**Product brief: indoor telepresence robot**

**Who needs it and why**
- Managers, doctors and teachers who must be present in a distant building.
- They drive it over Wi-Fi, look through a 10x zoom camera in its head, and talk and listen through it.

**Volume**
- 60 a year.

**Moving about**
- Dry indoor floors.
- Turns on the spot within a 700 mm circle.
- At least 4 km/h.
- Climbs 15 degree ramps, descends 10 degrees, crosses 15 mm door sills.
- Two people can lift it: 50 kg at most.

**Head**
- Lens 900 to 1,100 mm above the floor. Nothing above 1,200 mm in any pose.
- Turns 80 degrees each way; looks 30 degrees up and 15 down.
- Gestures too: leans 10 degrees towards or away from a person, and tips 10 degrees sideways.

**Power**
- 12 V on board, 55 W average draw, 8 hours on a charge.
- Recharges overnight, by plug or on our floor dock. The dock's four contacts are 70 mm apart, at 101 and 154 mm above the floor.

**Safety**
- A bystander can stop wheels and head with one press, 500 to 800 mm above the floor. The robot must then stand still and upright.
- Gaps that close as the head moves stay at 25 mm or more, so that no finger is trapped.
- One person can push a dead robot away.

**Look and service**
- Smooth, white, wipe-clean body; no visible machinery.
- Boards and fuses can be reached with the robot standing on its wheels.

**Maker**
- A small robot firm with its own assembly and electronics benches, and local suppliers for machining, sheet metal, welding, castings, plastics moulding and forming, printing, rubber, springs, gears and finishing.

---

**What the brief asks of the machine**

I aim at 40 kg, and calculate with 43 kg, or 422 N. The hard cases are a 15 degree climb, a 10 degree descent, a 15 mm sill, and a press of the stop button anywhere.

**1. Standing up with the power off**

Two driven wheels and a castor turn on the spot. A two-wheeled balancer would be narrower from front to back, but it falls when the stop cuts its motors. The body is round, 550 mm across, with the axle 22 mm behind its middle. Over the charging studs it sweeps a circle of about 604 mm.

**2. Wheels for sills**

- The tyres are 300 mm. To climb a 15 mm edge a driven wheel needs a friction of tan(acos(135/150)) = 0.48. A 150 mm wheel would need 0.75, and I count on 0.7.
- The castor is 75 mm, because the battery lies directly above it and a taller castor would raise the battery. This is the weak point on sills (see the check).

**3. Keeping the castor down on a ramp**

- The battery is a 12 V, 55 Ah gel block of 17 kg. It lies on its side on a bridge over the castor, 138 mm high.
- The centre of gravity is estimated at 69 mm ahead of the axle and 251 mm high. The castor then lifts at atan(69/251) = 15.4 degrees.
- Upright, with its centre at the same distance from the axle, the battery would raise that point by 35 x 17/43 = 14 mm, and the castor would lift at 14.6 degrees.
- The castor carries 422 x 69/195 = 149 N on the level. Nose down at 10 degrees the tyres need a friction of 0.42.
- A 50 mm acetal roller on a sprung arm hangs 10 mm above the floor at the back. It catches the robot if it rears, and gives way at the foot of a ramp.

**4. Wheel drive**

- The climb asks 422 x sin 15 = 109 N, or 8.2 N m a wheel.
- Each 100 W worm gear motor gives 0.318 x 15 x 0.78 x 49/21 x 0.97 = 8.4 N m through a spur stage, and 18 N m at its peak.
- 3,000 rpm over 35:1 is about 85 rpm, or 4.8 km/h.
- Each hub runs on two 6203 bearings on a fixed steel stub, so the gearbox carries no wheel load. A 25 mm beam ties the two stubs together.
- The wheel gear is acetal and its pinion steel. Dowels carry the torque into hub and rim, and brass sleeves keep screw pressure off the plastic.

**5. A frame of plates and posts**

A welded frame would need a jig and machining afterwards. Laser-cut plates carry their own hole positions. Eight identical 14 mm posts, 354 mm long, hold a 5 mm aluminium base plate, a 3 mm deck and a 3 mm top plate apart. Power electrics sit low on the base plate, and computer and boards on the deck.

**6. A white skin for 60 robots a year**

Injection moulds for panels up to 415 mm high aren't justified at this volume. The body is vacuum-formed in 3 mm ABS, four panels to a tier; front and rear skirts share a tool. Forming gives no bosses, so printed ABS tabs are cemented inside. Head and neck covers need bosses and lugs, so they are sintered in PA12 and painted.

**7. A head that gestures without showing its works**

- A single tilt axis can look up and down, but can't lean towards a person. I use two, 82 mm apart, inside two ball-shaped covers 124 mm across. Pan lies below them, and the roll axis crosses the upper one.
- Ranges: pan 90 degrees each way, lean 10 each way, nod 20 up and 5 down, roll 10 each way. Hard stops set them, for the finger gap (see the check).
- One bus servo type drives all four. The pan servo stands beside its axis, which leaves an 18 mm bore for cables. Its 70:38 gears turn the horn 188 x 70/38 = 346 degrees from stop to stop, so its encoder reading stays unique.
- Weight asks an estimated 0.6 N m at most, still to be measured. Rated torques are 1.9 (pan), 2.6 (lean), 2 (nod) and 1 N m (roll).

**8. Stop, push and charge**

- The chest button opens the feed of wheels and servos, and spring-applied brakes drop.
- A knob at the back lifts both brakes by cable for pushing. A switch under each brake lever keeps the wheels dead meanwhile.
- Socket and dock studs charge at 10 A through diodes and a fuse, on the battery's side of the main switch.

**9. Cables**

The drives' power leads stay below the deck. Head leads climb through the pan spindle and are tied on every link, so that movement reaches no plug.

**Making**

- Plates and brackets: 5052 aluminium, laser-cut and folded. Bearing seats are finished after bending, so that they line up.
- Posts, spacers, beam: sawn bar, tapped at both ends.
- Hubs, pan housing, spindle: turned, with both bearing seats of a housing in one bore.
- Gears: turned and hobbed on their bores.
- Bought: wheels, gear motors, castor, battery, servos, camera, microphone, speakers, computer, router, converter, button, bearings and fasteners.

**Assembly and service**

1. Fit castor bridge, tail unit, power electrics and drives to the base plate; add beam, stubs and hubs.
2. Fit the lower posts, slide the battery in from the front and clamp it, then add the loaded deck.
3. Offer each skirt up 14 mm low, and draw it up with two screws from above. Fit the wheels.
4. Build pan unit and neck on the top plate, and bolt it on.
5. Lower the upper body over the neck; add neck covers, collar and head. The back panel goes on last.

The back panel is a door on four screws, and opens on to the deck's boards and fuses. The battery comes out forwards once the front skirt and the battery's clamp are off.

**Check against the brief**

- Turning circle: met, about 604 mm.
- Height: met, about 1,070 mm with the head fully up.
- Lens height: met, 980 mm level, and about 940 to 1,045 mm over all poses.
- Mass: met, with 40 kg aimed at and 43 kg by estimate.
- Speed: met, 4.8 km/h.
- Climb: to be tested. The castor has 0.4 degrees in hand on an estimated centre of gravity, and pulling away at over 0.007 g lifts it. A gentler start or a new place for the battery has to be worked out. The rated torque leaves 0.2 N m for rolling resistance; beyond that the motors run above their rating, and how long they can do so must be calculated.
- Descent: to be tested at a friction of 0.42. Even at 0.7 a stop there gets only 0.7 x cos 10 x 126/(195 + 0.7 x 251) - sin 10 = 0.06 g, or 1.5 m from 4.8 km/h, so a lower speed for descents must be set. Steeper ramps must be backed down. Nose down on 15 degrees the tyres would need 0.89 and slide. A tilt sensor on the motion board reports any slope over 10 degrees, and the controller must then refuse to turn away from nose up. Missed: the robot must also stop by itself before its tyres are on such a ramp. The tilt sensor tells too late for that. The nose is 10 degrees down only when the castor is 195 x sin 10/tan 15 = 126 mm past the edge, which leaves about 65 mm, and from 4.8 km/h even a stop at 0.5 g takes 180 mm. A sensor that sees the floor fall away ahead, its place, and the speed that it allows have to be worked out.
- Sill: to be tested, from a standstill too. The push against the edge also lifts the nose, so the castor carries only 422 x 69/(195 + 37.5 x 1.33) = 119 N. It asks 119 x 1.33 = 158 N, and the tyres hold 0.7 x 303 = 212 N. That takes 12 N m a wheel, above the rated torque but within the peak. The tyres then meet the edge 150 x sin(acos(135/150)) = 65.4 mm ahead of the axle, which leaves the castor 422 x (69 - 65.4)/(195 - 65.4) = 12 N and takes 410 x 0.0654/2 = 13.4 N m a wheel. The centre of gravity is an estimate, so the robot may rear on to its tail roller there.
- Head angles: met. Lean and nod together look 10 + 20 = 30 degrees up and 10 + 5 = 15 down.
- Finger gap: not shown yet. The hard stops alone leave 26 mm on paper, so with dead servos too, but that is 1 mm in hand on an estimate. The tolerances of covers and stops have to be added up, and the gap is to be gauged on the first robot. Stops at 24 degrees of lean back, 15 ahead and 25 down of nod would let the chin come within about 5 mm of the collar, the neck's upper cover within 3 mm of the collar's rim, and the head within 6 mm of the neck's lower cover. The sums count half a degree of overrun.
  - Collar's rim: with the neck fully leant, the upper cover's centre is 49.6 mm inside the rim and 73.6 mm above it, so sqrt(49.6² + 73.6²) - 62 = 27 mm stay open, and 26 mm at the neck's waist. A rim 10 mm higher would leave 17 mm.
  - Under the head: its edge runs 64.5 mm from the centre of the upper ball, and at full nod and roll drops an estimated 19 mm below it at most. That leaves sqrt(64.5² + 82² - 2 x 82 x 19) - 62 = 26 mm to the lower cover. With the back of the head 5 mm deeper it would be 23 mm.
  - Head to collar: over 40 mm. The controller also backs a servo off at rated torque.
- Running time: open. 8 x 55 = 440 Wh would come from 660 Wh, but computer, router, camera and servos alone take 25 + 5 + 2 + 18 = 50 W, and the lifted brakes 12 W more, before wheels and sound. The average draw has to be worked out over a working day; to be tested on an aged battery.
- Recharge: met on paper, even all 55 Ah at 10 A is 5.5 hours before the final stage.
- Dock: met, studs at the given positions.
- Stop: the button's height is met, 646 mm. Holding on a ramp is to be tested. So is a stop in reverse, on a 15 degree ramp too: the castor lifts at 69/251 = 0.27 g on the level, but at only 69/251 x cos 15 - sin 15 = 0.007 g on the ramp, and the tail roller must then catch the robot. The controller must therefore limit reversing to 0.3 m/s, which the model doesn't show yet. That speed can raise the centre of gravity by 0.3²/(2 x 9.81) = 0.0046 m, or 4.6 mm, and to go over the roller on such a ramp it must rise by an estimated 25 mm. The head is to be tested too: its axes have no brakes, so it may sink once the servos are dead, though the hard stops still bound the finger gap.
- Pushing: to be tested.
- Access: met. The deck's boards and fuses lie behind the back panel, the head's board under its cap, the base plate's power electrics behind the rear skirt, and the battery's own fuse behind the front skirt, whose screws are a long reach across the deck from the back.
- Look: met, but the neck covers overlap with 2.5 mm gaps and no seals, so the neck must be wiped, not sprayed.
- Seeing and talking: 10x zoom camera, microphone, two speakers and Wi-Fi router are in the model; picture, sound and link are to be tested.

To the buyer: the model that follows doesn't have the sensor for steep descents yet. That holds up its release, for people's safety.

design.py (build123d, millimetres) builds the pieces and their assembly, and ends with product, the parts list, where each made piece names the folder of its shop programs. Its other words: bodies: what moves as one, the first standing still; joins: how the copies of a body hold; joints: a tree, each at 0 in the pose drawn; stops: copies that meet at the end of a range; couples: gears, screws, belts and cables; rolls: how it runs on the floor; springs: their two ends; cables: drawn only; order: each copy with the way it comes from, and how far; show: about six seconds of the product at work; along: threaded on before the wire is fixed; yearly: how many are made in a year; spec: the ratings, loads, sizes and flows of such a product; drives: what moves each axis; tools: tool points with their payload. Part 1 of 4:

FILE: design.py
"""Telepresence robot: two driven wheels, a castor, a tail roller, and a head on four axes. It faces -Y."""

import math
from functools import cache

from build123d import *


# ---- Body shell: an egg of two tangent arcs, four formed ABS panels a tier
WALL, GLUE, SEAM = 3, 0.15, 0.5
BELLY_R, BELLY_Z, BELLY_ARC, CHEST_ARC = 275, 170, 1700, 2110
SKIRT_Z, ROLL_Z, ROLL_R = 53, 71, 22
HEM_R, HEM_TOP = 640, 76  # the rear hem sweeps up, clear of the floor to 18 degrees of pitch
RELIEF_R, RELIEF_TOP = 200, 57  # under its roll the front hem is cut back, 7 clear of the castor in reverse
WAIST_Z, SHOULDER_Z, SHOULDER_ROUND = 454, 785, 5
LAP_TOP, LAP_STEP = 468, 3.6  # the lower tier's lip inside the upper
COLLAR_FOOT = (130.5, 821)
SKIRT_SEAM_X, CHEST_SEAM, SEAM_OFFSET = 184, 47, 8  # seam planes below the waist; above it their angle, and their distance from the diagonals
ARCH_Y, ARCH_R, ARCH_CORNER = 16, 168, 12
RING_TOP, RING_HOLE_R = (114, 840), 88
COLLAR_ARC, COLLAR_D, COLLAR_PLAY = ((112.5, 840), (89.5, 855), (64.5, 865)), 223, 0.1  # its rim lies low, 25 clear of the neck's upper cover at full lean
BUTTON_Z, BUTTON_D, BUTTON_LENS_D, BUTTON_NECK_D, BUTTON_HOLE_D, BUTTON_TRAVEL = 646, 62, 50, 24, 24.5, 3
PORT_Z, PORT_PITCH, PORT_D, PORT_HOLE_D, SENSOR_D = 250, 57, 32, 25, 16
STUD_X, STUD_ZS, STUD_D = 35, (101, 154), 18
STUD_L, STUD_SHANK_D, STUD_SHANK_L, STUD_RELIEF_D = 22, 10, 3.2, 4.6  # a knurled shank through the skirt, then M6
STUD_WASHER_T, STUD_NUT_H, LUG_SHEET, LUG_L, SPRING_WASHER_T = 1.6, 5.2, 0.8, 21, 1.5
SERVICE_Y, SERVICE_Z, SERVICE_PITCH, SERVICE_D, SERVICE_HOLE_D = 240, 372, 50, 22, 22.5  # main switch, charge socket and brake release, on the frame at the back
SERVICE_WINDOW, SERVICE_T, SERVICE_GAP, SERVICE_SHELF = (144, 48, 12), 4, 2.5, (40, 192)  # the rear skirt only has a window for them
SERVICE_SCREWS = [(x, -y) for x in (-33, 33) for y in (200, 222)]
SPEAKER_Z, SPEAKER_ANGLE, SPEAKER_W, SPEAKER_PITCH, SPEAKER_HOLE_D, SPEAKER_FLANGE_T = 610, 23, 66, 53, 58, 2  # two in the back panel
GRILLE_HOLE_D, GRILLE_PITCH, BAFFLE_W, BAFFLE_DEPTH = 5, 8, 70, 15
SPEAKER_BOX_L, SPEAKER_BOX_WALL, SPEAKER_BOX_T, SPEAKER_PLUG_D, SPEAKER_PLUG_L = 80, 2, 4, 10, 18  # 0.2 litres, shut
TAB_W, TONGUE_R, TONGUE_T, WAIST_SCREW_R, SHOULDER_SCREW_R, INSERT_D = 24, 228, 5, 217, 113, 5
SKIRT_DROP = 14  # a skirt goes on so far low; two screws draw it up against the deck, and its foot tabs on to their pegs
PEG_R, PEG_D, PEG_NECK_D, PEG_H, PEG_PLAY = 234, 16, 8, 23, 0.2
JAMB_W, JAMB_T, JAMB_ZS, DOOR_SCREW_X, DOOR_SCREW_ZS = 44, 10, (515, 700), 12, (527, 688)  # the back panel is the door to boards and fuses
FOOT_TAB_ANGLES = (-30, 30, 49, 131, 142, 218, 229, 311)  # two a panel: front, left, rear, right
WAIST_TAB_ANGLES = (-30, 30, 60, 120, 150, 210, 240, 300)
SEAM_ANGLES = (CHEST_SEAM, 180 - CHEST_SEAM, 180 + CHEST_SEAM, -CHEST_SEAM)
COLLAR_POST_R, COLLAR_POST_ANGLES, CLIP_ANGLES = 97, (0, 90, 180, 270), (45, 135, 225, 315)

# ---- Frame
BASE_Z, BASE_T, BASE_R, BASE_X, BASE_REAR = 50, 5, 245, 208, 202
SHEET = 3
EDGE_BREAK = 0.3  # on the base plate and the hub caps, where a hand meets them
POST_D, POST_L, COLLAR_POST_D, DECK_R, TOP_R = 14, 354, 10, 240, 150
POST_TAP, COLLAR_POST_TAP, SPACER_TAP, AXLE_BEAM_TAP, HUB_TAP = (6, 16), (4, 10), (4, 9), (12, 24), (5, 13)  # thread, depth
FLOOR = BASE_Z + BASE_T
DECK_Z = FLOOR + POST_L
DECK_TOP = DECK_Z + SHEET
TOP_Z = DECK_TOP + POST_L
TOP_FACE = TOP_Z + SHEET
LOWER_POSTS, UPPER_POSTS = [(x * s, y) for x, y in ((124, -125), (92, 148)) for s in (-1, 1)], (108, 64)  # the battery slides out between the front two
COLLAR_POST_L = RING_TOP[1] - WALL - TOP_FACE
CASTOR_Y, CASTOR_H, CASTOR_D, CASTOR_TRAIL, CASTOR_HOLES, CASTOR_ROOM = -197, 100, 75, 24, 45, 64
BRIDGE_T, BRIDGE_SPAN, BRIDGE_W, BRIDGE_YS, BRIDGE_BOLT_X, BRIDGE_BOLT_YS = 4, 132, 196, (-235, 5), 86, (-205, -17)
# Nose down on 10 degrees the tyres need a friction of 0.42; 15 degrees are backed down, with 0.27.
BATTERY, BATTERY_Y = (230, 138, 208), -115  # 12 V 55 Ah gel block, its lid to the front
BATTERY_Z = CASTOR_H + BRIDGE_T
BATTERY_TOP = BATTERY_Z + BATTERY[1]
ROD_X, ROD_SPAN, ROD_L, BAR_W, BAR_T = 46, BATTERY[2] + 14, 165, 24, 5

# ---- Tail roller: 10 clear of the floor, it catches the robot when it rears, and gives way at the foot of a ramp
TAIL_Y, TAIL_Z, TAIL_L, TAIL_DROP = 105, 82, 132, 21  # pivot, arm, and the angle at which it rests; level, it meets its stop
TAIL_W, TAIL_DEPTH, TAIL_CHEEK, TAIL_WEB_L, TAIL_PLAY, TAIL_STOP_Y = 47, 18, 10, 98, 0.5, 185
TAIL_BRACKET_W, TAIL_BRACKET_YS, TAIL_BRACKET_TOP, TAIL_BOLT_X, TAIL_BOLT_YS = 102, (93, 195), 116, 41, (108, 178)
TAIL_PIN_D, TAIL_BORE, TAIL_PIN_TAP, ROLLER_D = 10, 10.2, (5, 12), 50
SPRING_WIRE, SPRING_D, SPRING_COILS, SPRING_FREE, SPRING_L, SPRING_ARM, SEAT_STUB = 2.8, 30, 7.5, 83, 60, 55, 10  # 40 N at the roller, 76 N on the stop
TAIL_PIN_L, ROLLER_PIN_L = TAIL_W + 2 * TAIL_PLAY, TAIL_W - 2 * SHEET

# ---- Wheels; the X sizes are distances from the middle
AXLE_Y, AXLE_Z = 22, 150
TYRE_D, TYRE_W, TYRE_X, RIM_D, DISC_D, DISC_X, CAP_D = 300, 55, 213, 212, 201, 255, 80
TREAD_GROOVES, TREAD_GROOVE_W, TREAD_DEPTH = 90, 2, 1.5
CAP_RECESS, CAP_UNDERCUT = (28, 9), (4, 1)  # a blade goes under the edge to prise the cap off
BRACKET_X, BRACKET_T, BRACKET_YS, BRACKET_TOP, BRACKET_BOLT_X, BRACKET_BOLT_YS = 177, 4, (-69, 89), 212, 198, (-55, 5, 60)
DRIVE_MODULE, DRIVE_TEETH, DRIVE_PINION_TEETH, DRIVE_GEAR_W, DRIVE_PINION_W, DRIVE_BACKLASH = 2, 49, 21, 14, 16, 0.2
MOTOR_Y, MOTOR_Z = AXLE_Y - 56, AXLE_Z - 42  # 70 from the axle
GEARBOX_W, GEARBOX_BOLT_R, GEARBOX_PILOT_D, MOTOR_SHAFT_D, KEY_W = 56, 27, 22, 12, 4
KEYWAY_W = KEY_W + 0.06  # DIN 6885, D10: the pinion slides on over the key, and its end screw clamps it
HUB_X, HUB_L, HUB_D, HUB_SPIGOT_D, HUB_BOLT_R = 202, 44, 72, 46, 29
RIM_WEB_T, SLEEVE_D, SLEEVE_FLANGE, SLEEVE_PRESS = 5, 8, (13, 1), 0.08  # the screws of gear and rim tighten on brass sleeves
HUB_DOWEL_D, HUB_DOWEL_L, HUB_DOWEL_HOLE_D, HUB_DOWEL_PLAY = 6, 16, 5.98, 0.1  # two in each face of the hub carry the torque
EAR_YS, EAR_X, EAR_Z, ADJUSTER_THREAD_L, ADJUSTER_OUT, ADJUSTER_CUP_L = (-44, -4), 138, 290, 25, 13, 10  # the bracket's ear takes the sheath of the brake release
WORM_OFFSET, LEVER_Y, LEVER_Z, LEVER_T, RELEASE_SWITCH_Z = 31, 15, 148, 4, 139  # from the gear motor's output
WHEEL_BEARING, BEAM_D, STUB_HEX, STUB_PILOT_D, RIM_BORE = (17, 40, 12), 25, 24, 14, 35  # 6203
SPACER_D, SPACER_L, WELL_R, WELL_Z = 12, 27, 164, 160
WELL_SPACERS = ((-22, 200), (75, 198), (77, 90))
GUARD_RS, GUARD_WALL, GUARD_L = (54, 34), 2, SPACER_L - 0.2
BRACKET_FACE = BRACKET_X + BRACKET_T
PINION_X = HUB_X + 1 - DRIVE_PINION_W

# ---- Neck and head
PAN_POSE, NOD_POSE = -9, 4
LEAN_Z, NOD_Z, BALL_R, WAIST_BLEND, NECK_WALL, BALL_GAP = 858, 940, 62, 5, 2.5, 2.5
PAN_RANGE, LEAN_BACK, LEAN_AHEAD, NOD_UP, NOD_DOWN, ROLL_RANGE = 90, 10, 10, 20, 5, 10
# The hard stops at these angles keep 25 mm open between head, neck and collar in every pose, with dead servos too.
# The controller stops a servo, and backs it off, when its current passes the rated torque: 30 N at the chin.
PAN_OVERRUN, OVERRUN, SLOT_PLAY = 4, 0.5, 0.3  # to the hard stops, which meet before the covers do in every pose
NECK_Z = (LEAN_Z + NOD_Z) / 2
DOME_RIM_Z, LUG_Y, LUG_EDGE, LUG_T = LEAN_Z - 15, 42.5, 39.2, 3.5  # the lugs pass the roll screw
CUP_RIM_Z, CUP_RIM_TILT = NOD_Z + 32, 6  # the rim rises to the back, and stays inside the head in every pose
SERVO_W, SERVO_H, SERVO_NOSE, SERVO_TAIL, HORN_T, HORN_BOLT_R, HORN_PILOT_D = 28.5, 34, 11.25, 35.25, 2, 8, 8
SERVO_FACE_HOLES = [(x, y) for x in (-10, 10) for y in (-19, -31)]
SERVO_END_HOLES = [(x, z) for x in (-8, 8) for z in (-11, -23)]
SERVO_SIDE_HOLES = [(-8, -17), (-28, -17)]
BLOCK_W, BLOCK_L, BLOCK_MITRE, BLOCK_Y = 20, 25, 30, 13  # between the lean servo's face and the fork
NECK_MODULE, NECK_TEETH, NECK_PINION_TEETH, PAN_TEETH, PAN_PINION_TEETH, NECK_GEAR_W, NECK_BACKLASH = 1, 60, 24, 70, 38, 6, 0.1  # from stop to stop each horn makes less than a turn
PAN_GEAR_W = NECK_GEAR_W + 1.5  # it lifts the fork clear of the pinion
NECK_BOLT_R, STOP_PIN_R, STOP_PIN_D, STOP_PIN_HOLE_D, FINGER_W, PINION_Y = 9.5, 20, 5, 4.98, 16, -12
PINION_DROP = math.sqrt((NECK_MODULE * (NECK_TEETH + NECK_PINION_TEETH) / 2) ** 2 - PINION_Y**2)
PAN_PINION_Y = NECK_MODULE * (PAN_TEETH + PAN_PINION_TEETH) / 2
PAN_BEARING, PIVOT_BEARING = (30, 42, 7), (6, 13, 5)  # 6806 and F686
BUSH_D, BUSH_L, ROLL_BUSH_L, BUSH_FLANGE, PIVOT_SHOULDER_L, ROLL_FLOAT = 10, 8, 4, (13, 3.5), 10, 0.3
PAN_LIP, END_RING_L, DOWEL_D, DOWEL_L = 3, 4, 4, 10
DOWEL_HOLE_D, DOWEL_SLOT = DOWEL_D + 0.02, 1  # in the top plate one dowel has a hole, and the other a slot so much longer, in line with both
ROLL_STOP_D, ROLL_STOP_L, ROLL_STOP_FOOT_D = 8, 17, 31
BEARING_PRESS = 0.01  # N7 seats
PIVOT_SEAT_D = PIVOT_BEARING[1] - BEARING_PRESS
PAN_SPAN, PAN_FLANGE_T, PAN_BOLT_R, SPINDLE_BORE, SPINDLE_PILOT_D, TURNTABLE_H, TURNTABLE_BOLTS, PAN_STOP_R = 36, 8, 32, 18, 24, 13, (19, 11), 58
YOKE_X, LINK_X, FORK_X, CRADLE_Y, CRADLE_FRONT = 22, 34, 46, 25.5, -33  # outer faces of the cheeks
YOKE_HALF, ROLL_CHEEK_HALF = 16.5, 11
NECK_TIE, NECK_TIE_BAND, TIE_HOLE_D = (10, 5), (2.5, 1), 3.4  # the room for cables in a tie, and its strap
PAN_GEAR_Z = TOP_Z + TURNTABLE_H
FORK_Z = PAN_GEAR_Z + PAN_GEAR_W
WEB_Y = PINION_Y + SERVO_TAIL
NECK_PLATE_Z = NOD_Z - PINION_DROP - SERVO_W / 2 - SHEET
HEAD_Z, NOSE_Y, HEAD_WALL, HEAD_FULLNESS = 980, -145, 2.2, 1.75
HEAD_ROWS = [  # from the nose, half width, above, below
    (0, 42, 20, 20), (20, 73, 37, 35), (45, 97, 50, 46), (75, 111, 58, 50), (110, 114, 60, 50), (150, 106, 54, 47),
    (190, 91, 45, 39), (225, 70, 35, 29), (250, 44, 22, 20), (261, 20, 10, 10), (264, 4, 2, 2)]
CAP_Y, CAP_Z, CAP_SCREWS = -78, HEAD_Z + 5, [(x * s, y) for x, y in ((92, -52), (72, 38)) for s in (-1, 1)]
BEZEL_D, LENS_HOLE_D, LENS_D, MIC_D, MIC_HOLE_D, MIC_Y, MIC_Z, MIC_TILT = 27, 25, 21, 15, 12, -102, HEAD_Z + 49, 21
CAMERA, CAMERA_Y, MIC_SEAT = (40, 62, 44), -97, (8.2, 6)
HEAD_PLATE_Z, CRADLE_STANDOFF_L, HEAD_STANDOFF_L = HEAD_Z + CAMERA[2] / 2, 16, 6
CRADLE_Z = HEAD_PLATE_Z - CRADLE_STANDOFF_L
HEAD_POSTS = [(x * s, y) for x, y in ((58, -48), (38, 64)) for s in (-1, 1)]
CAMERA_SCREWS = [(x, CAMERA_Y + y) for x in (-13, 13) for y in (-6, 22)]
CRADLE_SCREWS = [(x, y) for x in (-7, 7) for y in (-16, 11)]

# ---- Electrics: centre, and pitch of the fixing holes
BOARD_T, BOARD_EDGE, BOARD_CORNER, BOARD_HOLE_D, STANDOFF_L = 1.6, 4, 2, 3.2, 12
POWER_BOARD, MOTION_BOARD, HEAD_BOARD = ((-12, 183), (112, 66)), ((-160, 0), (78, 112)), ((0, -42), (56, 30))
MOTOR_BRIDGE, RELAY, CONVERTER, DIODES, MINUS_BAR = ((0, 54), (76, 50)), ((-115, 90), (0, 50)), ((128, 86), (0, 76)), ((72, 105), (0, 30)), ((-68, 115), (0, 60))
ROUTER, AMPLIFIER, GRABBER, CHARGE_FUSE = ((160, 0), (0, 132)), ((0, -118), (60, 38)), ((-135, 138), (60, 0)), ((66, 180), (0, 56))
COMPUTER_W = 170
COMPUTER_HOLES = [(x - COMPUTER_W / 2, COMPUTER_W / 2 - y) for x, y in ((6.35, 10.16), (163.83, 33.02), (6.35, 165.1), (163.83, 165.1))]  # Mini-ITX, from the rear corner
COMPUTER_SOCKETS = {"serial": (-42, 32, 16), "controller": (-12, 16, 17), "grabber": (10, 16, 17), "network": (34, 18, 17), "audio": (59, 18, 17)}  # x, width, height
CONNECTORS, CONNECTOR, CONNECTOR_HOLES = ((40, -107), (-40, -107)), (37, 81, 16), ((0, 20), (19, 0))  # for the battery and the dock studs, under the deck
TIE_POST, TIE_ZS, LOW_TIE_ZS, TIE_REACH = (-UPPER_POSTS[0], UPPER_POSTS[1]), (560, 640), (210, 290), POST_D / 2 + 3
PLUG_POST, NECK_PLUG_Z, NECK_PLUG_D, NECK_PLUG_L = UPPER_POSTS, 600, 12, 80
GROMMETS, GROMMET_D = ((-150, -90), (-140, 100), (135, 140)), 32
POWER_PLUGS = {"battery": (-36, 28), "converter": (52, 12), "motion": (-52, -2), "grabber": (-44, -28), "head": (-27, -28), "serial": (-10, -28), "computer": (10, -28), "amplifier": (26, -28), "router": (42, -28)}
MOTION_PLUGS = {"sensor 1": (-20, -52), "sensor 2": (0, -52), "sensor 3": (20, -52), "right drive": (-24, -41), "left drive": (0, -41), "button": (24, -41),
                "supply": (-22, 50), "bridge": (34, 16), "lower servos": (22, 50), "upper servos": (22, 38), "relay": (34, 1), "inhibit": (34, -10),
                "left release": (34, -20), "right release": (34, -30)}
HEAD_PLUGS = {"harness": (-20, -3), "camera": (0, 8), "microphone": (18, -12)}
BOARD_Z = DECK_Z + STANDOFF_L
BOARD_TOP, HEAD_BOARD_TOP = BOARD_Z + BOARD_T, HEAD_PLATE_Z + HEAD_STANDOFF_L + BOARD_T

PITCH = {2: 0.4, 2.5: 0.45, 3: 0.5, 4: 0.7, 5: 0.8, 6: 1, 8: 1.25, 12: 1.75}
CLEAR = {2: 2.4, 2.5: 2.9, 3: 3.4, 4: 4.5, 5: 5.5, 6: 6.6}
CLOSE = {2.5: 2.7, 3: 3.1}  # jig-drilled, where screws set a gear's mesh
CLINCH_HOLE, STANDOFF_HOLE = {4: 5.4, 6: 8.7}, 4.2
X, Y, Z = Vector(1, 0, 0), Vector(0, 1, 0), Vector(0, 0, 1)
UP, DOWN = (Align.CENTER, Align.CENTER, Align.MIN), (Align.CENTER, Align.CENTER, Align.MAX)
CUT, KEEP = Mode.SUBTRACT, Mode.INTERSECT


# ---------------------------------------------------------------- places and patterns
def at(x, y, z, way=Z, x_dir=None):
    return Location(Plane((x, y, z), x_dir=x_dir or (Y if abs(way.X) > 0.9 else X), z_dir=way))


def ring(r, angles):
    """Points on a circle, by their angle from the front (-Y)."""
    return [(r * math.sin(math.radians(a)), -r * math.cos(math.radians(a))) for a in angles]


def around(angles):
    return [Rot(0, 0, a) for a in angles]


def four(x, y):
    return [(x * i, y * j) for j in (-1, 1) for i in (-1, 1)]


def fixings(centre, pitch):
    return sorted({(centre[0] + x, centre[1] + y) for x, y in four(pitch[0] / 2, pitch[1] / 2)})


def on(points, z, way=Z):
    return [at(x, y, z, way) for x, y in points]


def within(frame, places):
    return [frame * place for place in places]


def lifted(frames, z):
    return [frame * Pos(0, 0, z) for frame in frames]


def lean(z):
    """How far the body's wall leans in at height z, in radians."""
    return math.asin((min(z, WAIST_Z) - BELLY_Z) / BELLY_ARC + max(z - WAIST_Z, 0) / CHEST_ARC)


def egg(z, inset=0):
    """(radius, height) of the body's outside at z, or of the point that lies inset under it."""
    a, waist = lean(z), lean(min(z, WAIST_Z))
    r = BELLY_R - BELLY_ARC * (1 - math.cos(waist)) - CHEST_ARC * (math.cos(waist) - math.cos(a))
    return Vector(r - inset * math.cos(a), z - inset * math.sin(a))


def on_shell(x, z):
    """A frame on the body's front, its Z pointing out."""
    r = egg(z).X
    return Rot(0, 0, math.degrees(math.asin(x / r))) * at(0, -r, z, Vector(0, -math.cos(lean(z)), math.sin(lean(z))))


def mesh_angle(pinion_at, teeth, pinion_teeth, turned=0):
    """The turn of a pinion at which its teeth fall into those of a gear at the origin."""
    line = math.degrees(math.atan2(pinion_at[1], pinion_at[0]))
    return line + 180 + 180 / pinion_teeth - (turned - line) * teeth / pinion_teeth


BUTTON = on_shell(0, BUTTON_Z)
PORTS = [on_shell(i * PORT_PITCH, PORT_Z) for i in (-1, 0, 1)]
STUDS = [on_shell(x, z) * Rot(0, 0, 90) for z in STUD_ZS for x in (-STUD_X, STUD_X)]
SERVICE_PORTS = [at(s * SERVICE_PITCH, -SERVICE_Y, SERVICE_Z, -Y) for s in (1, -1, 0)]
GRILLE, SPEAKER_SCREWS = on_shell(0, SPEAKER_Z), four(SPEAKER_PITCH / 2, SPEAKER_PITCH / 2)
BAFFLE = GRILLE * at(0, 0, -BAFFLE_DEPTH, -Z)
GRILLE_PATTERN = [(GRILLE_PITCH * (i + j / 2), GRILLE_PITCH * j * math.sqrt(0.75)) for j in range(-3, 4) for i in range(-3, 4) if abs(i + j) < 4]
GRILLE_HOLES = [turn * place for turn in around((SPEAKER_ANGLE, -SPEAKER_ANGLE)) for place in within(GRILLE, on(GRILLE_PATTERN, 0))]
MIC = at(0, MIC_Y, MIC_Z) * Rot(MIC_TILT, 0, 0)
RODS = fixings((0, BATTERY_Y), (2 * ROD_X, ROD_SPAN))
BRIDGE_FEET = [(side * BRIDGE_BOLT_X, y) for side in (1, -1) for y in BRIDGE_BOLT_YS]
PEGS, WAIST_SCREWS, SHOULDER_SCREWS = ring(PEG_R, FOOT_TAB_ANGLES), ring(WAIST_SCREW_R, WAIST_TAB_ANGLES), ring(SHOULDER_SCREW_R, SEAM_ANGLES)
DOOR_SCREWS = [Rot(0, 0, -s * CHEST_SEAM) * on_shell(s * DOOR_SCREW_X, z) for s in (1, -1) for z in DOOR_SCREW_ZS]
TAIL_FEET = [(side * TAIL_BOLT_X, y) for side in (1, -1) for y in TAIL_BOLT_YS]
TAIL_PINS = [(TAIL_Y, TAIL_Z), (TAIL_STOP_Y, TAIL_Z + TAIL_CHEEK + TAIL_PIN_D / 2)]  # the pivot and the stop
TAIL = Pos(0, TAIL_Y, TAIL_Z) * Rot(-TAIL_DROP, 0, 0)
TAIL_REST_Y = TAIL_Y + ((TAIL_Z - FLOOR) * math.cos(math.radians(TAIL_DROP)) - TAIL_DEPTH) / math.sin(math.radians(TAIL_DROP))  # where the arm lies on the base plate
LOWER_SEAT = TAIL * Pos(0, SPRING_ARM, SHEET - TAIL_DEPTH)
SEAT_T = ((TAIL_BRACKET_TOP - LOWER_SEAT.position.Z) / math.cos(math.radians(TAIL_DROP / 2)) - SPRING_L) / 2
SPRING_ON_SEAT = Rot(TAIL_DROP / 2, 0, 0) * Pos(0, 0, SEAT_T)
SPRING = LOWER_SEAT * SPRING_ON_SEAT
UPPER_SEAT = at(0, (SPRING * Pos(0, 0, SPRING_L + SEAT_T)).position.Y, TAIL_BRACKET_TOP, -Z, -X)
CASTOR_BOLTS = fixings((0, CASTOR_Y), (CASTOR_HOLES, CASTOR_HOLES))
BRACKET_FEET = [(side * BRACKET_BOLT_X, y) for side in (1, -1) for y in BRACKET_BOLT_YS]
GEARBOX_BOLTS = ring(GEARBOX_BOLT_R, (60, 180, 300))
GEAR_BOLTS, RIM_BOLTS = ring(HUB_BOLT_R, (45, 135, 225, 315)), ring(HUB_BOLT_R, (0, 90, 180, 270))
HORN_BOLTS, NECK_BOLTS = ring(HORN_BOLT_R, (45, 135, 225, 315)), ring(NECK_BOLT_R, (60, 180, 300))
PAN_BOLTS, PAN_DOWELS = ring(PAN_BOLT_R, (45, 135, 225, 315)), ring(PAN_BOLT_R, (90, 270))
PAN_SERVO_SCREWS = [(-x, PAN_PINION_Y - y) for x, y in SERVO_FACE_HOLES]
HUB_TAPS = on(RIM_BOLTS, HUB_L) + on(GEAR_BOLTS, 0, -Z)
GEAR_DOWELS, RIM_DOWELS = ring(HUB_BOLT_R, (0, 180)), ring(HUB_BOLT_R, (45, 225))
HUB_DOWELS = on(RIM_DOWELS, HUB_L) + on(GEAR_DOWELS, 0, -Z)
MOTOR_X = BRACKET_X - GEARBOX_W / 2
CABLE_STOPS = on([(s * MOTOR_X, MOTOR_Y + LEVER_Y) for s in (1, -1)], EAR_Z + BRACKET_T)
PAN_STOP_ANGLE = PAN_RANGE + PAN_OVERRUN + math.degrees(math.asin((FINGER_W + SPACER_D) / 2 / PAN_STOP_R))
PAN_STOPS = ring(PAN_STOP_R, (PAN_STOP_ANGLE, -PAN_STOP_ANGLE))
BASE_TAPS = [p for held in (MOTOR_BRIDGE, RELAY, CONVERTER, DIODES, MINUS_BAR) for p in fixings(*held)]
DECK_NUTS = [p for held in (ROUTER, GRABBER, CHARGE_FUSE) for p in fixings(*held)]
DECK_STANDOFFS = COMPUTER_HOLES + fixings(*MOTION_BOARD) + fixings(*POWER_BOARD) + fixings(*AMPLIFIER)
DECK_TAPS = [(x + u, y + v) for x, y in CONNECTORS for u, v in fixings(*CONNECTOR_HOLES)]
SERVICE_TAPS = [(x, -y) for x, y in SERVICE_SCREWS]

# Each servo's frame: Z along its horn, the origin on the case's face, the case reaching to -Y.
PAN_SERVO = at(0, PAN_PINION_Y, TOP_Z, Z, -X)
LEAN_SERVO = at(HORN_T - LINK_X, PINION_Y, LEAN_Z - PINION_DROP, -X, -Z)
NOD_SERVO = at(YOKE_X - HORN_T, PINION_Y, NOD_Z - PINION_DROP, X, Z)
ROLL_SERVO = at(0, CRADLE_Y - SHEET - HORN_T, NOD_Z, Y, X)
SERVO_END = [at(x, -SERVO_TAIL, z, -Y) for x, z in SERVO_END_HOLES]
SERVO_SIDE = [at(-SERVO_W / 2, y, z, -X) for y, z in SERVO_SIDE_HOLES]
BLOCK_T = FORK_X - SHEET - LINK_X + HORN_T
BLOCK = Pos(HORN_T - LINK_X - BLOCK_T / 2, BLOCK_Y, LEAN_Z - PINION_DROP - SERVO_W / 2)
BLOCK_SCREWS = within(LEAN_SERVO, on(SERVO_FACE_HOLES[1:], BLOCK_T))  # the gear covers the first hole
# Each gear's frame, on the cheek that carries it.
LEAN_GEAR, NOD_GEAR = at(-LINK_X, 0, LEAN_Z, -X, -Y), at(YOKE_X, 0, NOD_Z, X, Y)
# Each link's cable tie, on the face that the cables lie on; on the yoke it goes round the edge.
FORK_TIE, LINK_TIE = at(FORK_X - SHEET, 0, FORK_Z + 31, -X), at(SHEET - LINK_X, -8, NECK_Z, X)
YOKE_TIE, HEAD_TIE = at(-YOKE_X, NECK_TIE[0] / 2 - YOKE_HALF, NOD_Z + 24, -X), at(0, 2, HEAD_PLATE_Z + SHEET)


def tie_holes(tie, sides=(1, -1)):
    return [tie * Pos(s * (NECK_TIE[0] + NECK_TIE_BAND[1]) / 2, 0, 0) for s in sides]


# ---------------------------------------------------------------- sketches and features that several pieces use
def half_section(points, edge=0.5):
    """The section of a round piece from its (radius, z) corners, counter-clockwise; outer corners are chamfered."""
    corners = [Vector(p) for p in points]
    with BuildSketch(Plane.XZ) as section:
        Polygon(*points, align=None)
        for a, b, c in zip(corners[-1:] + corners, corners, corners[1:] + corners[:1]):
            if edge and b.X > 0 and (b - a).normalized().cross((c - b).normalized()).Z > 0.95:
                chamfer(section.vertices().sort_by_distance(b)[0], min(edge, (b - a).length / 3, (c - b).length / 3))
    return section.sketch


def tube_section(bore, outside, length, edge=0.5):
    return half_section([(bore / 2, 0), (outside / 2, 0), (outside / 2, length), (bore / 2, length)], edge)


def folded(plane, points, t):
    """The section of a sheet with square bends, from the corners of its middle line."""
    middle = [Vector(p) for p in points]
    lefts = [Z.cross((b - a).normalized()) * t / 2 for a, b in zip(middle, middle[1:])]
    mitres = [lefts[0], *(a + b for a, b in zip(lefts, lefts[1:])), lefts[-1]]
    with BuildSketch(plane) as section:
        Polygon(*[p - m for p, m in zip(middle, mitres)], *[p + m for p, m in zip(middle, mitres)][::-1], align=None)
        for corner, a, b in zip(middle[1:], lefts, lefts[1:]):
            inward = (a + b) * math.copysign(1, a.cross(b).Z)
            fillet(section.vertices().sort_by_distance(corner + inward)[0], bend_radius(t))
            fillet(section.vertices().sort_by_distance(corner - inward)[0], bend_radius(t) + t)
    return section.sketch


def bend_radius(t):
    return t if t <= 3 else 1.25 * t


def teeth_outline(module, teeth, backlash):
    """20 degree involute teeth, the first on +X."""
    pitch = module * teeth / 2
    base, tip, root = pitch * math.cos(math.radians(20)), pitch + module, pitch - 1.25 * module
    involute = lambda r: math.tan(a := math.acos(min(base / r, 1))) - a
    half = lambda r: (math.pi * module / 2 - backlash) / (2 * pitch) + involute(pitch) - involute(r)
    point = lambda r, a: (r * math.cos(a), r * math.sin(a))
    foot, step, blend = root + 0.3 * module, 2 * math.pi / teeth, 0.22 * module / root
    edges = []
    for k in range(teeth):
        rise, fall = ([point(r, k * step + s * half(r)) for r in (foot, pitch, tip)] for s in (-1, 1))
        gap = [point(root, k * step + half(foot) + blend), point(root, (k + 1) * step - half(foot) - blend), point(foot, (k + 1) * step - half(foot))]
        edges += [Edge.make_three_point_arc(*rise), Edge.make_three_point_arc(rise[2], point(tip, k * step), fall[2]), Edge.make_three_point_arc(*fall[::-1])]
        edges += Wire.make_polygon([fall[0], *gap], close=False).edges()
    return Face(Wire(edges))


def circles(points, d):
    with Locations(*points):
        Circle(d / 2, mode=CUT)


def holes(places, d, depth, above=0):
    """Holes that go down from each frame."""
    with Locations(*places), Locations((0, 0, above)):
        Cylinder(d / 2, depth + above, align=DOWN, mode=CUT)


def lead_ins(places, d):
    """A chamfer at the mouth of each hole."""
    with Locations(*places):
        Cone(d / 2, d / 2 + 0.3, 0.3, align=DOWN, mode=CUT)


def drill_depth(d, depth):
    return depth + math.ceil(3 * PITCH[d])


def blind_taps(places, d, depth):
    """Tapped holes with their countersink, and the core hole and drill point under the thread."""
    core, deep = (d - PITCH[d]) / 2, drill_depth(d, depth)
    hole = Solid.revolve(half_section([(0, -deep - 0.6 * core), (core, -deep), (core, -depth), (d / 2, -depth), (d / 2, -0.3), (d / 2 + 0.3, 0), (0, 0)], 0).face(), 360, Axis.Z)
    with Locations(*places):
        add(hole, mode=CUT)


# ---------------------------------------------------------------- body shell
def flank(z0, z1, inset):
    return Spline([egg(z0 + (z1 - z0) * i / 6, inset) for i in range(7)], tangents=[(-math.sin(lean(z)), math.cos(lean(z))) for z in (z0, z1)])


def spun(sketch):
    """A body of revolution with its own seam at the back."""
    return Solid.revolve(sketch.face().rotate(Axis.Z, 90), 360, Axis.Z)


@cache
def lower_body(inset):
    """The lower tier as a solid, from the rolled hem to the lap; its ends run out as cones."""
    with BuildSketch(Plane.XZ) as outline:
        with BuildLine():
            belly = flank(ROLL_Z, WAIST_Z - 4.5 - 0.3 * inset, inset)
            hem = JernArc(belly @ 0, -(belly % 0), ROLL_R - inset, -55)
            tail = PolarLine(hem @ 1, 15, direction=hem % 1) @ 1
            lip = egg(LAP_TOP + 8, inset + LAP_STEP)
            Polyline(belly @ 1, egg(WAIST_Z + 1.5 - 0.3 * inset, inset + LAP_STEP), lip, (0, lip.Y + 50), (0, tail.Y - 50), tail)
        make_face()
    return spun(outline.sketch)


@cache
def upper_body(inset):
    """The upper tier as a solid, with its shoulder bevel."""
    shoulder = egg(SHOULDER_Z)
    bevel = (Vector(COLLAR_FOOT) - shoulder).normalized()
    turn = math.atan2(-bevel.X, bevel.Y) - lean(SHOULDER_Z)
    with BuildSketch(Plane.XZ) as outline:
        with BuildLine():
            chest = flank(WAIST_Z - 10, SHOULDER_Z - SHOULDER_ROUND * math.tan(turn / 2), inset)
            edge = JernArc(chest @ 1, chest % 1, SHOULDER_ROUND - inset, math.degrees(turn))
            top = PolarLine(edge @ 1, 65, direction=bevel) @ 1
            Polyline(top, (0, top.Y + 40), (0, WAIST_Z - 60), chest @ 0)
        make_face()
    return spun(outline.sketch)


@cache
def skirt_blank():
    with BuildPart() as blank:
        with Locations((0, -200, SKIRT_Z)):
            Box(2 * SKIRT_SEAM_X - SEAM, 300, LAP_TOP - SKIRT_Z, align=UP)
        add(lower_body(0), mode=KEEP)
        add(lower_body(WALL), mode=CUT)
    return blank.part


def make_front_skirt():
    with BuildPart() as panel:
        add(skirt_blank())
        holes(PORTS, PORT_HOLE_D, 10, above=2)
        holes(STUDS, STUD_SHANK_D, 8, above=5)
        holes([at(0, 0, RELIEF_TOP - RELIEF_R, Y)], 2 * RELIEF_R, 300)
    return panel.part


def service_window(extra=0, y=SERVICE_Y):
    with BuildSketch(Plane.XZ.offset(y)) as window, Locations((0, SERVICE_Z)):
        RectangleRounded(SERVICE_WINDOW[0] + 2 * extra, SERVICE_WINDOW[1] + 2 * extra, SERVICE_WINDOW[2] + extra)
    return window.sketch


def make_service_panel():  # it hangs under the deck; its rim stops just inside the rear skirt
    back, (half, reach), rim, rib = SERVICE_Y - SERVICE_T, SERVICE_SHELF, 2.5, 3
    with BuildPart() as panel:
        extrude(service_window(rim, back), 40)
        block(-half, half, -SERVICE_Y, -back, SERVICE_Z, DECK_Z)
        block(-half, half, -back, -reach, DECK_Z - SERVICE_T, DECK_Z)
        with BuildSketch(Plane.YZ.offset(SERVICE_PITCH / 2), Plane.YZ.offset(-SERVICE_PITCH / 2)):
            Polygon((-back, DECK_Z), (-back, SERVICE_Z - 10), (-reach, DECK_Z - SERVICE_T), (-reach, DECK_Z), align=None)
        extrude(amount=rib / 2, both=True)
        extrude(service_window(), 40, mode=CUT)
        add(lower_body(WALL).moved(Pos(0, SERVICE_GAP, 0)), mode=KEEP)
        holes(SERVICE_PORTS, SERVICE_HOLE_D, SERVICE_T)
        holes(on(SERVICE_SCREWS, DECK_Z), CLEAR[4], SERVICE_T)
    return panel.part


def make_rear_skirt():
    with BuildPart() as panel:
        add(skirt_blank())
        extrude(service_window(), 60, mode=CUT)
        holes([at(0, 0, HEM_TOP - HEM_R, Y)], 2 * HEM_R, 300)
    return panel.part


def arch_edge(side):
    """The wheel arch of a side panel that faces -Y; side is 1 for the robot's left. It drops straight in front and follows the tyre behind."""
    front, drop = side * (ARCH_Y - ARCH_R), AXLE_Z - SKIRT_Z + 4
    with BuildLine() as edge:
        corner = JernArc((front, SKIRT_Z + ARCH_CORNER), (0, -1), ARCH_CORNER, -side * 90)
        Line(corner @ 0, (front, AXLE_Z))
        ThreePointArc((front, AXLE_Z), (side * ARCH_Y, AXLE_Z + ARCH_R), (side * (ARCH_Y + math.sqrt(ARCH_R**2 - drop**2)), AXLE_Z - drop))
    return edge.wire()


@cache
def make_left_skirt():
    arch = arch_edge(1)
    with BuildPart() as panel:
        with Locations((0, -SKIRT_SEAM_X - SEAM / 2 - 50, SKIRT_Z)):
            Box(600, 100, LAP_TOP - SKIRT_Z, align=UP)
        add(lower_body(0), mode=KEEP)
        add(lower_body(WALL), mode=CUT)
        with BuildSketch(Plane.XZ):
            with BuildLine():
                add(arch)
                Polyline(arch @ 0, ((arch @ 0).X, 0), ((arch @ 1).X, 0), arch @ 1)
            make_face()
        extrude(amount=300, both=True, mode=CUT)
    return panel.part


def make_right_skirt():
    with BuildPart() as panel:
        add(make_left_skirt())
        mirror(about=Plane.YZ, mode=Mode.REPLACE)
    return panel.part


def upper_panel(reach):
    """A quarter of the upper tier; its two edges are planes at 45 degrees that pass reach behind the axis."""
    with BuildPart() as panel:
        with Locations(Pos(0, math.sqrt(2) * (reach - SEAM / 2), WAIST_Z + 1) * Rot(0, 0, -135)):
            Box(300, 300, COLLAR_FOOT[1] - WAIST_Z - 1, align=Align.MIN)
        add(upper_body(0), mode=KEEP)
        add(upper_body(WALL), mode=CUT)
    return panel.part


def make_chest_panel():
    with BuildPart() as panel:
        add(upper_panel(SEAM_OFFSET))
        holes([BUTTON], BUTTON_HOLE_D, 8, above=5)
    return panel.part


def make_back_panel():
    with BuildPart() as panel:
        add(upper_panel(SEAM_OFFSET))
        holes(DOOR_SCREWS, CLEAR[4], 8, above=5)
        holes(GRILLE_HOLES, GRILLE_HOLE_D, 8, above=1)
    return panel.part


def make_flank_panel():
    return upper_panel(-SEAM_OFFSET)


def tab_blank(points, width, room):
    """A block from its (radius, z) corners, its back shaped to the panel that it is glued into."""
    with BuildPart() as block:
        with BuildSketch(Plane.YZ):
            Polygon(*[(-r, z) for r, z in points], align=None)
        extrude(amount=width / 2, both=True)
        add(room, mode=KEEP)
    return block.part


def make_foot_tab():  # its heel passes a bump on to the base plate's rim; its keyhole sits on a peg
    under, top, r, heel, fan = FLOOR + SKIRT_DROP + 1, FLOOR + PEG_H, PEG_R - 8, BASE_R + PEG_PLAY, 42
    with BuildPart() as tab:
        add(tab_blank([(r, under), (heel, under), (heel, BASE_Z + 0.5), (280, BASE_Z + 0.5), (280, top), (r, top)], TAB_W, lower_body(WALL + GLUE / 2)))
        with BuildSketch(Plane.XY.offset(under)), Locations((0, -PEG_R)):
            Circle(PEG_D / 2 + PEG_PLAY)
            for way in (-fan, 0, fan):  # the mouth takes the peg's neck from the side of any skirt
                Rectangle(PEG_NECK_D + 0.6, PEG_D, rotation=way, align=(Align.CENTER, Align.MIN))
        extrude(amount=top - under, mode=CUT)
    return tab.part


def make_skirt_peg():
    bore, neck, head = CLEAR[4] / 2, PEG_NECK_D / 2, PEG_D / 2
    with BuildPart() as peg:
        revolve(half_section([(bore, 0), (neck, 0), (neck, 10), (head, 10 + head - neck), (head, PEG_H), (bore, PEG_H)], 0.3), Axis.Z)
    return peg.part


def make_waist_tab():  # its tongue stands in a slot of the deck
    inner, outer, r = TONGUE_R - TONGUE_T / 2, TONGUE_R + TONGUE_T / 2, WAIST_SCREW_R - 8
    tongue = [(inner, DECK_Z), (inner, DECK_Z + 4), (inner + 1.5, DECK_Z + 7), (outer - 1.5, DECK_Z + 7), (outer, DECK_Z + 4), (outer, DECK_Z)]
    with BuildPart() as tab:
        add(tab_blank([(r, DECK_Z), *tongue, (258.5, DECK_Z), (258.5, DECK_Z - 32), (254, DECK_Z - 32), (238, DECK_Z - 12), (r, DECK_Z - 12)], TAB_W, lower_body(WALL + GLUE)))
        holes(on(ring(WAIST_SCREW_R, [0]), DECK_Z), INSERT_D, 12)
    return tab.part


def strip_blank(z0, z1, width, t):
    with BuildPart() as strip:
        add(tab_blank([(150, z0), (260, z0), (260, z1), (150, z1)], width, upper_body(WALL + GLUE)))
        add(upper_body(WALL + GLUE).moved(Pos(0, t, 0)), mode=CUT)
    return strip.part


def make_door_jamb():  # holes on both sides, so that it serves left and right
    with BuildPart() as jamb:
        add(strip_blank(*JAMB_ZS, JAMB_W, JAMB_T))
        holes([on_shell(s * DOOR_SCREW_X, z) for s in (-1, 1) for z in DOOR_SCREW_ZS], INSERT_D, WALL + JAMB_T + 2)
    return jamb.part


def make_speaker_baffle():  # z = 0 under the speaker; cemented all round a grille
    with BuildPart() as baffle:
        with BuildSketch():
            RectangleRounded(BAFFLE_W, BAFFLE_W, 9)
            circles([(0, 0)], SPEAKER_HOLE_D)
            circles(SPEAKER_SCREWS, INSERT_D)
        extrude(amount=-BAFFLE_DEPTH)
        add(upper_body(WALL + GLUE).moved(BAFFLE.inverse()), mode=KEEP)
    return baffle.part


def make_speaker_box():  # z = 0 on the speaker's flange
    with BuildPart() as box:
        with BuildSketch():
            RectangleRounded(BAFFLE_W, BAFFLE_W, 9)
            circles(SPEAKER_SCREWS, CLEAR[4])
        extrude(amount=SPEAKER_BOX_T)
        Cylinder(SPEAKER_W / 2 - 0.5, SPEAKER_BOX_L, align=UP)
        fillet(box.edges().sort_by(Axis.Z)[-1], SPEAKER_BOX_WALL)
        Cylinder(SPEAKER_W / 2 - 0.5 - SPEAKER_BOX_WALL, SPEAKER_BOX_L - SPEAKER_BOX_WALL, align=UP, mode=CUT)
        holes([at(0, 0, SPEAKER_BOX_L)], SPEAKER_PLUG_D + 0.2, SPEAKER_BOX_WALL)
    return box.part


def make_seam_strip():
    return strip_blank(LAP_TOP + 12, LAP_TOP + 202, 24, WALL)


def make_shoulder_tab():
    with BuildPart() as tab:
        foot = SHOULDER_SCREW_R - 9
        add(tab_blank([(foot, TOP_FACE), (168, TOP_FACE), (168, 812), (130, 812), (130, TOP_FACE + 6), (foot, TOP_FACE + 6)], 28, upper_body(WALL + GLUE)))
        with BuildSketch(Plane.YZ):
            Polygon((-135, TOP_FACE + 6), (-161, TOP_FACE + 6), (-159, TOP_FACE + 14), (-135, TOP_FACE + 37), align=None)
        extrude(amount=20, both=True, mode=CUT)
        holes(on(ring(SHOULDER_SCREW_R, [0]), TOP_FACE + 6), CLEAR[4], 6)
    return tab.part


@cache
def ring_body(inset):
    """The collar ring as a solid cone that runs on under its foot."""
    foot, top = Vector(COLLAR_FOOT[0] + 0.5, COLLAR_FOOT[1] + SEAM), Vector(RING_TOP)
    slope = (foot.X - top.X) / (top.Y - foot.Y)
    r = lambda z: top.X + slope * (top.Y - z) - inset * math.hypot(1, slope)
    with BuildSketch(Plane.XZ) as outline:
        Polygon((0, foot.Y - 8), (r(foot.Y - 8), foot.Y - 8), (r(top.Y - inset), top.Y - inset), (0, top.Y - inset), align=None)
        fillet(outline.vertices().sort_by_distance(top)[0], WALL + 0.5 - inset)
    return spun(outline.sketch)


def make_collar_ring():
    with BuildPart() as cover:
        add(ring_body(0))
        add(ring_body(WALL), mode=CUT)
        split(bisect_by=Plane.XY.offset(COLLAR_FOOT[1] + SEAM))
        holes([at(0, 0, RING_TOP[1])], 2 * RING_HOLE_R, WALL)
        holes(on(ring(COLLAR_POST_R, COLLAR_POST_ANGLES), RING_TOP[1]), CLEAR[4], WALL)
    return cover.part


@cache
def collar_body(inset):
    """The collar as a solid dome that runs on past both of its edges."""
    arc = Edge.make_three_point_arc(*COLLAR_ARC)
    centre, r = arc.arc_center, arc.radius - inset
    a0, a1 = (math.atan2(z - centre.Y, x - centre.X) for x, z in COLLAR_ARC[::2])
    points = [centre + Vector(math.cos(a), math.sin(a)) * r for a in (a0 + (a1 - a0) * i / 5 for i in range(-1, 8))]
    with BuildSketch(Plane.XZ) as outline:
        with BuildLine():
            Spline(*points)
            Polyline(points[-1], (0, points[-1].Y), (0, points[0].Y), points[0])
        make_face()
    return spun(outline.sketch)


def make_collar():
    (_, foot), _, (hole_r, top) = COLLAR_ARC
    with BuildPart() as cover:
        add(collar_body(0))
        add(collar_body(WALL), mode=CUT)
        with Locations((0, 0, foot + COLLAR_PLAY)):
            Cylinder(COLLAR_D / 2, 50, align=UP, mode=KEEP)
        holes([at(0, 0, top)], 2 * hole_r, 20, above=20)
    return cover.part


def make_collar_clip():  # snaps under the ring's flange, and lets go over a 45 degree ramp
    r, under = RING_HOLE_R - 0.05, RING_TOP[1] - WALL - 0.1
    with BuildPart() as clip:
        add(tab_blank([(r - 1.8, under - 6), (r - 0.6, under - 6), (r + 0.85, under - 1.7), (r + 0.85, under - 0.85), (r, under), (r, 865), (r - 16, 865), (r - 16, 856), (r - 1.8, 850)], 12, collar_body(WALL + GLUE)))
    return clip.part


def make_sensor_holder():
    with BuildPart() as holder:
        bore, body = SENSOR_D / 2 + 0.05, PORT_HOLE_D / 2 - 0.1
        revolve(half_section([(5, -16), (body, -16), (body, 0), (PORT_D / 2, 0), (PORT_D / 2, 1.5), (bore, 1.5), (bore, -11), (5, -11)], 0.4), Axis.Z)
    return holder.part

def make_charging_stud():  # the first nut tightens on its shank, and the lugs lie between two nuts: no contact pressure passes the skirt
    shank, relief = STUD_SHANK_D / 2 + 0.04, -STUD_SHANK_L - STUD_WASHER_T
    with BuildPart() as stud:
        with BuildSketch(Plane.XZ):
            with BuildLine():
                dome = RadiusArc((STUD_D / 2, 1), (0, 5), -((STUD_D / 2) ** 2 + 4**2) / 8)
                Polyline(dome @ 1, (0, -STUD_L), (2.3, -STUD_L), (3, 0.7 - STUD_L), (3, relief), (STUD_RELIEF_D / 2, relief), (STUD_RELIEF_D / 2, -STUD_SHANK_L),
                         (shank - 0.3, -STUD_SHANK_L), (shank, 0.3 - STUD_SHANK_L), (shank, 0), (STUD_D / 2, 0), dome @ 0)  # M6
            make_face()
        revolve(axis=Axis.Z)
    return stud.part


# ---------------------------------------------------------------- frame
def base_blank():
    with BuildPart() as blank:
        with BuildSketch() as outline:
            Circle(BASE_R)
            with Locations((0, BASE_REAR)):
                Rectangle(2 * BASE_X, 2 * BASE_R, align=(Align.CENTER, Align.MAX), mode=KEEP)
            circles([(0, CASTOR_Y)], 2 * CASTOR_ROOM)
            with Locations((0, TAIL_REST_Y + EDGE_BREAK)):
                Rectangle(TAIL_W + 3, BASE_R, align=(Align.CENTER, Align.MIN), mode=CUT)
            fillet(outline.vertices(), 6)
            with Locations((0, -55)):
                RectangleRounded(120, 110, 20, mode=CUT)  # air comes in under the bridge
            circles(LOWER_POSTS, CLEAR[6])
            circles(BRIDGE_FEET + BRACKET_FEET + TAIL_FEET, CLINCH_HOLE[6])
            circles(BASE_TAPS + PEGS, 4)
        extrude(amount=BASE_T)
    return blank.part


def rims(face):
    """A plate's outline and windows, without its round holes."""
    return [wire for wire in (face.outer_wire(), *face.inner_wires()) if len(wire.edges()) > 1]


def make_base_plate():
    with BuildPart() as plate:
        add(base_blank())
        chamfer([edge for face in plate.faces().filter_by(Plane.XY) for wire in rims(face) for edge in wire.edges()], EDGE_BREAK)
    return plate.part


def make_deck():
    with BuildPart() as plate:
        with BuildSketch():
            Circle(DECK_R)
            RectangleRounded(130, 130, 20, mode=CUT)  # air rises past the computer
            with Locations((MOTION_BOARD[0]), ROUTER[0]):
                RectangleRounded(54, 90, 12, mode=CUT)
            circles(GROMMETS, GROMMET_D)
            circles(LOWER_POSTS + four(*UPPER_POSTS), CLEAR[6])
            with Locations(*around(WAIST_TAB_ANGLES)), Locations((0, -TONGUE_R)):
                Rectangle(TAB_W + 1, TONGUE_T + 0.6, mode=CUT)
            circles(WAIST_SCREWS, CLEAR[4])
            circles(DECK_TAPS, 3)
            circles(SERVICE_TAPS, 4)
            circles(DECK_STANDOFFS, STANDOFF_HOLE)
            circles(DECK_NUTS, CLINCH_HOLE[4])
        extrude(amount=SHEET)
    return plate.part


def make_top_plate():
    with BuildPart() as plate:
        with BuildSketch():
            Circle(TOP_R)
            circles([(0, 0)], PAN_BEARING[1] - 3)  # laps the upper bearing's outer ring
            circles([(0, PAN_PINION_Y)], 28)
            circles(PAN_SERVO_SCREWS, CLOSE[2.5])
            circles(PAN_DOWELS[:1], DOWEL_HOLE_D)
            with Locations(PAN_DOWELS[1]):
                SlotCenterToCenter(DOWEL_SLOT, DOWEL_HOLE_D, mode=CUT)
            circles(ring(124, (0, 22, 80, 100, 158, 180, 202, 260, 280, 338)), 30)
            circles(four(*UPPER_POSTS), CLEAR[6])
            circles(PAN_BOLTS + PAN_STOPS + ring(COLLAR_POST_R, COLLAR_POST_ANGLES), CLEAR[4])
            circles(SHOULDER_SCREWS, CLINCH_HOLE[4])
        extrude(amount=SHEET)
    return plate.part


def bar_ends(length):
    return [at(0, 0, length), at(0, 0, 0, -Z)]


def tapped_bar(d, length, thread, depth):
    with BuildPart() as bar:
        Cylinder(d / 2, length, align=UP)
        blind_taps(bar_ends(length), thread, depth)
    return bar.part


def make_post():
    return tapped_bar(POST_D, POST_L, *POST_TAP)


def make_collar_post():
    return tapped_bar(COLLAR_POST_D, COLLAR_POST_L, *COLLAR_POST_TAP)


def make_spacer():
    return tapped_bar(SPACER_D, SPACER_L, *SPACER_TAP)


def make_axle_beam():
    return tapped_bar(BEAM_D, 2 * BRACKET_X, *AXLE_BEAM_TAP)


def make_castor_bridge():  # the castor hangs under it and the battery lies on it
    leg, foot, top, (front, rear) = (BRIDGE_SPAN + BRIDGE_T) / 2, FLOOR + BRIDGE_T / 2, CASTOR_H + BRIDGE_T / 2, BRIDGE_YS
    with BuildPart() as bridge:
        extrude(folded(Plane.XZ.offset(-rear), [(-BRIDGE_W / 2, foot), (-leg, foot), (-leg, top), (leg, top), (leg, foot), (BRIDGE_W / 2, foot)], BRIDGE_T), rear - front, dir=-Y)
        fillet(bridge.edges().filter_by(Axis.Z).filter_by(lambda e: abs(e.center().X) > BRIDGE_W / 2 - 1), 12)
        holes(on(BRIDGE_FEET, FLOOR + BRIDGE_T), CLEAR[6], BRIDGE_T)
        holes(on(CASTOR_BOLTS, BATTERY_Z), 6, BRIDGE_T)
        holes(on(RODS, BATTERY_Z), CLINCH_HOLE[6], BRIDGE_T)
    return bridge.part


def make_battery_bar():
    with BuildPart() as bar:
        with BuildSketch():
            SlotCenterToCenter(ROD_SPAN, BAR_W, rotation=90)
            circles(fixings((0, 0), (0, ROD_SPAN)), CLEAR[6])
        extrude(amount=BAR_T)
    return bar.part


# ---------------------------------------------------------------- tail roller
def tail_holes(x, points):
    return [at(s * x, y, z, s * X) for y, z in points for s in (1, -1)]


def make_tail_bracket():
    leg, foot, top, (front, rear) = (TAIL_PIN_L + SHEET) / 2, FLOOR + SHEET / 2, TAIL_BRACKET_TOP + SHEET / 2, TAIL_BRACKET_YS
    with BuildPart() as bracket:
        extrude(folded(Plane.XZ.offset(-rear), [(-TAIL_BRACKET_W / 2, foot), (-leg, foot), (-leg, top), (leg, top), (leg, foot), (TAIL_BRACKET_W / 2, foot)], SHEET), rear - front, dir=-Y)
        fillet(bracket.edges().filter_by(Axis.Z).filter_by(lambda e: abs(e.center().X) > TAIL_BRACKET_W / 2 - 1), 8)
        holes(on(TAIL_FEET, FLOOR + SHEET), CLEAR[6], SHEET)
        holes(tail_holes(TAIL_PIN_L / 2 + SHEET, TAIL_PINS), CLEAR[5], SHEET)
        with Locations(UPPER_SEAT):
            Box(SEAT_STUB, SEAT_STUB, SHEET, align=DOWN, mode=CUT)
    return bracket.part


def make_tail_arm():  # from its pivot along Y
    x, web = (TAIL_W - SHEET) / 2, SHEET / 2 - TAIL_DEPTH
    with BuildPart() as arm:
        extrude(folded(Plane.XZ, [(-x, TAIL_CHEEK), (-x, web), (x, web), (x, TAIL_CHEEK)], SHEET), 2 * TAIL_L, both=True)
        with BuildSketch(Plane.YZ):
            SlotCenterPoint((TAIL_L / 2, 0), (0, 0), 2 * TAIL_CHEEK)
            with Locations((-TAIL_CHEEK, 0)):
                Rectangle(TAIL_CHEEK + TAIL_WEB_L, 2 * TAIL_DEPTH, align=(Align.MIN, Align.MAX))
        extrude(amount=TAIL_W, both=True, mode=KEEP)
        holes(tail_holes(TAIL_W / 2, [(0, 0)]), TAIL_BORE, SHEET)
        holes(tail_holes(TAIL_W / 2, [(TAIL_L, 0)]), CLEAR[5], SHEET)
        with Locations((0, SPRING_ARM, web)):
            Box(SEAT_STUB, SEAT_STUB, SHEET, mode=CUT)
    return arm.part


def make_tail_pin():
    return tapped_bar(TAIL_PIN_D, TAIL_PIN_L, *TAIL_PIN_TAP)


def make_roller_pin():
    return tapped_bar(TAIL_PIN_D, ROLLER_PIN_L, *TAIL_PIN_TAP)


def make_tail_roller():
    r, w = ROLLER_D / 2, ROLLER_PIN_L - 2 * TAIL_PLAY
    with BuildPart() as roller:
        revolve(half_section([(TAIL_BORE / 2, 0), (r - 3, 0), (r, 3), (r, w - 3), (r - 3, w), (TAIL_BORE / 2, w)]), Axis.Z)
    return roller.part


def make_spring_seat():  # a wedge that stands square to the spring; its stub keeps it from turning
    with BuildPart() as seat:
        with Locations(SPRING_ON_SEAT):
            Cylinder(SPRING_D / 2 + 1, 2 * SEAT_T, align=DOWN)
            Cone(SPRING_D / 2 - SPRING_WIRE - 0.3, SPRING_D / 2 - SPRING_WIRE - 1.5, 5, align=UP)
        split(bisect_by=Plane.XY)
        Box(SEAT_STUB - 0.3, SEAT_STUB - 0.3, SHEET, align=DOWN)
    return seat.part


def make_tail_spring():
    with BuildPart() as spring:
        revolve(tube_section(SPRING_D - 2 * SPRING_WIRE, SPRING_D, SPRING_L, 0), Axis.Z)
    return spring.part


# ---------------------------------------------------------------- wheel drives
def make_left_bracket():
    (y0, y1), (front, rear), middle, foot, ear = BRACKET_YS, EAR_YS, BRACKET_X + BRACKET_T / 2, FLOOR + BRACKET_T / 2, EAR_Z + BRACKET_T / 2
    with BuildPart() as bracket:
        extrude(folded(Plane.XZ, [(EAR_X, ear), (middle, ear), (middle, foot), (BASE_X, foot)], BRACKET_T), 100, both=True)
        with BuildSketch(Plane.YZ) as outline:
            Polygon((y0, 0), (y1, 0), (y1, BRACKET_TOP), (rear, BRACKET_TOP), (rear, 2 * ear), (front, 2 * ear), (front, MOTOR_Z + 38), (y0, MOTOR_Z + 22), align=None)
            fillet(outline.vertices().filter_by(lambda v: v.Y > 1), 12)
            circles([(AXLE_Y, AXLE_Z)], STUB_PILOT_D)
            circles([(MOTOR_Y, MOTOR_Z)], GEARBOX_PILOT_D + 0.2)
            circles([(MOTOR_Y + y, MOTOR_Z + z) for y, z in GEARBOX_BOLTS], CLEAR[6])
            circles(WELL_SPACERS, CLEAR[4])
        extrude(amount=300, dir=X, mode=KEEP)
        fillet(bracket.edges().filter_by(Axis.Z).group_by(Axis.X)[0], 6)
        holes(on(BRACKET_FEET[:3], FLOOR + BRACKET_T), CLEAR[6], BRACKET_T)
        holes(CABLE_STOPS[:1], 6, BRACKET_T)
    return bracket.part


def make_right_bracket():
    with BuildPart() as bracket:
        add(make_left_bracket())
        mirror(about=Plane.YZ, mode=Mode.REPLACE)
    return bracket.part


STUB_THREAD, STUB_RELIEF, STUB_RELIEF_D, STUB_TAP = (-24, -6.5), (-6.5, -3.5), 9.4, 18
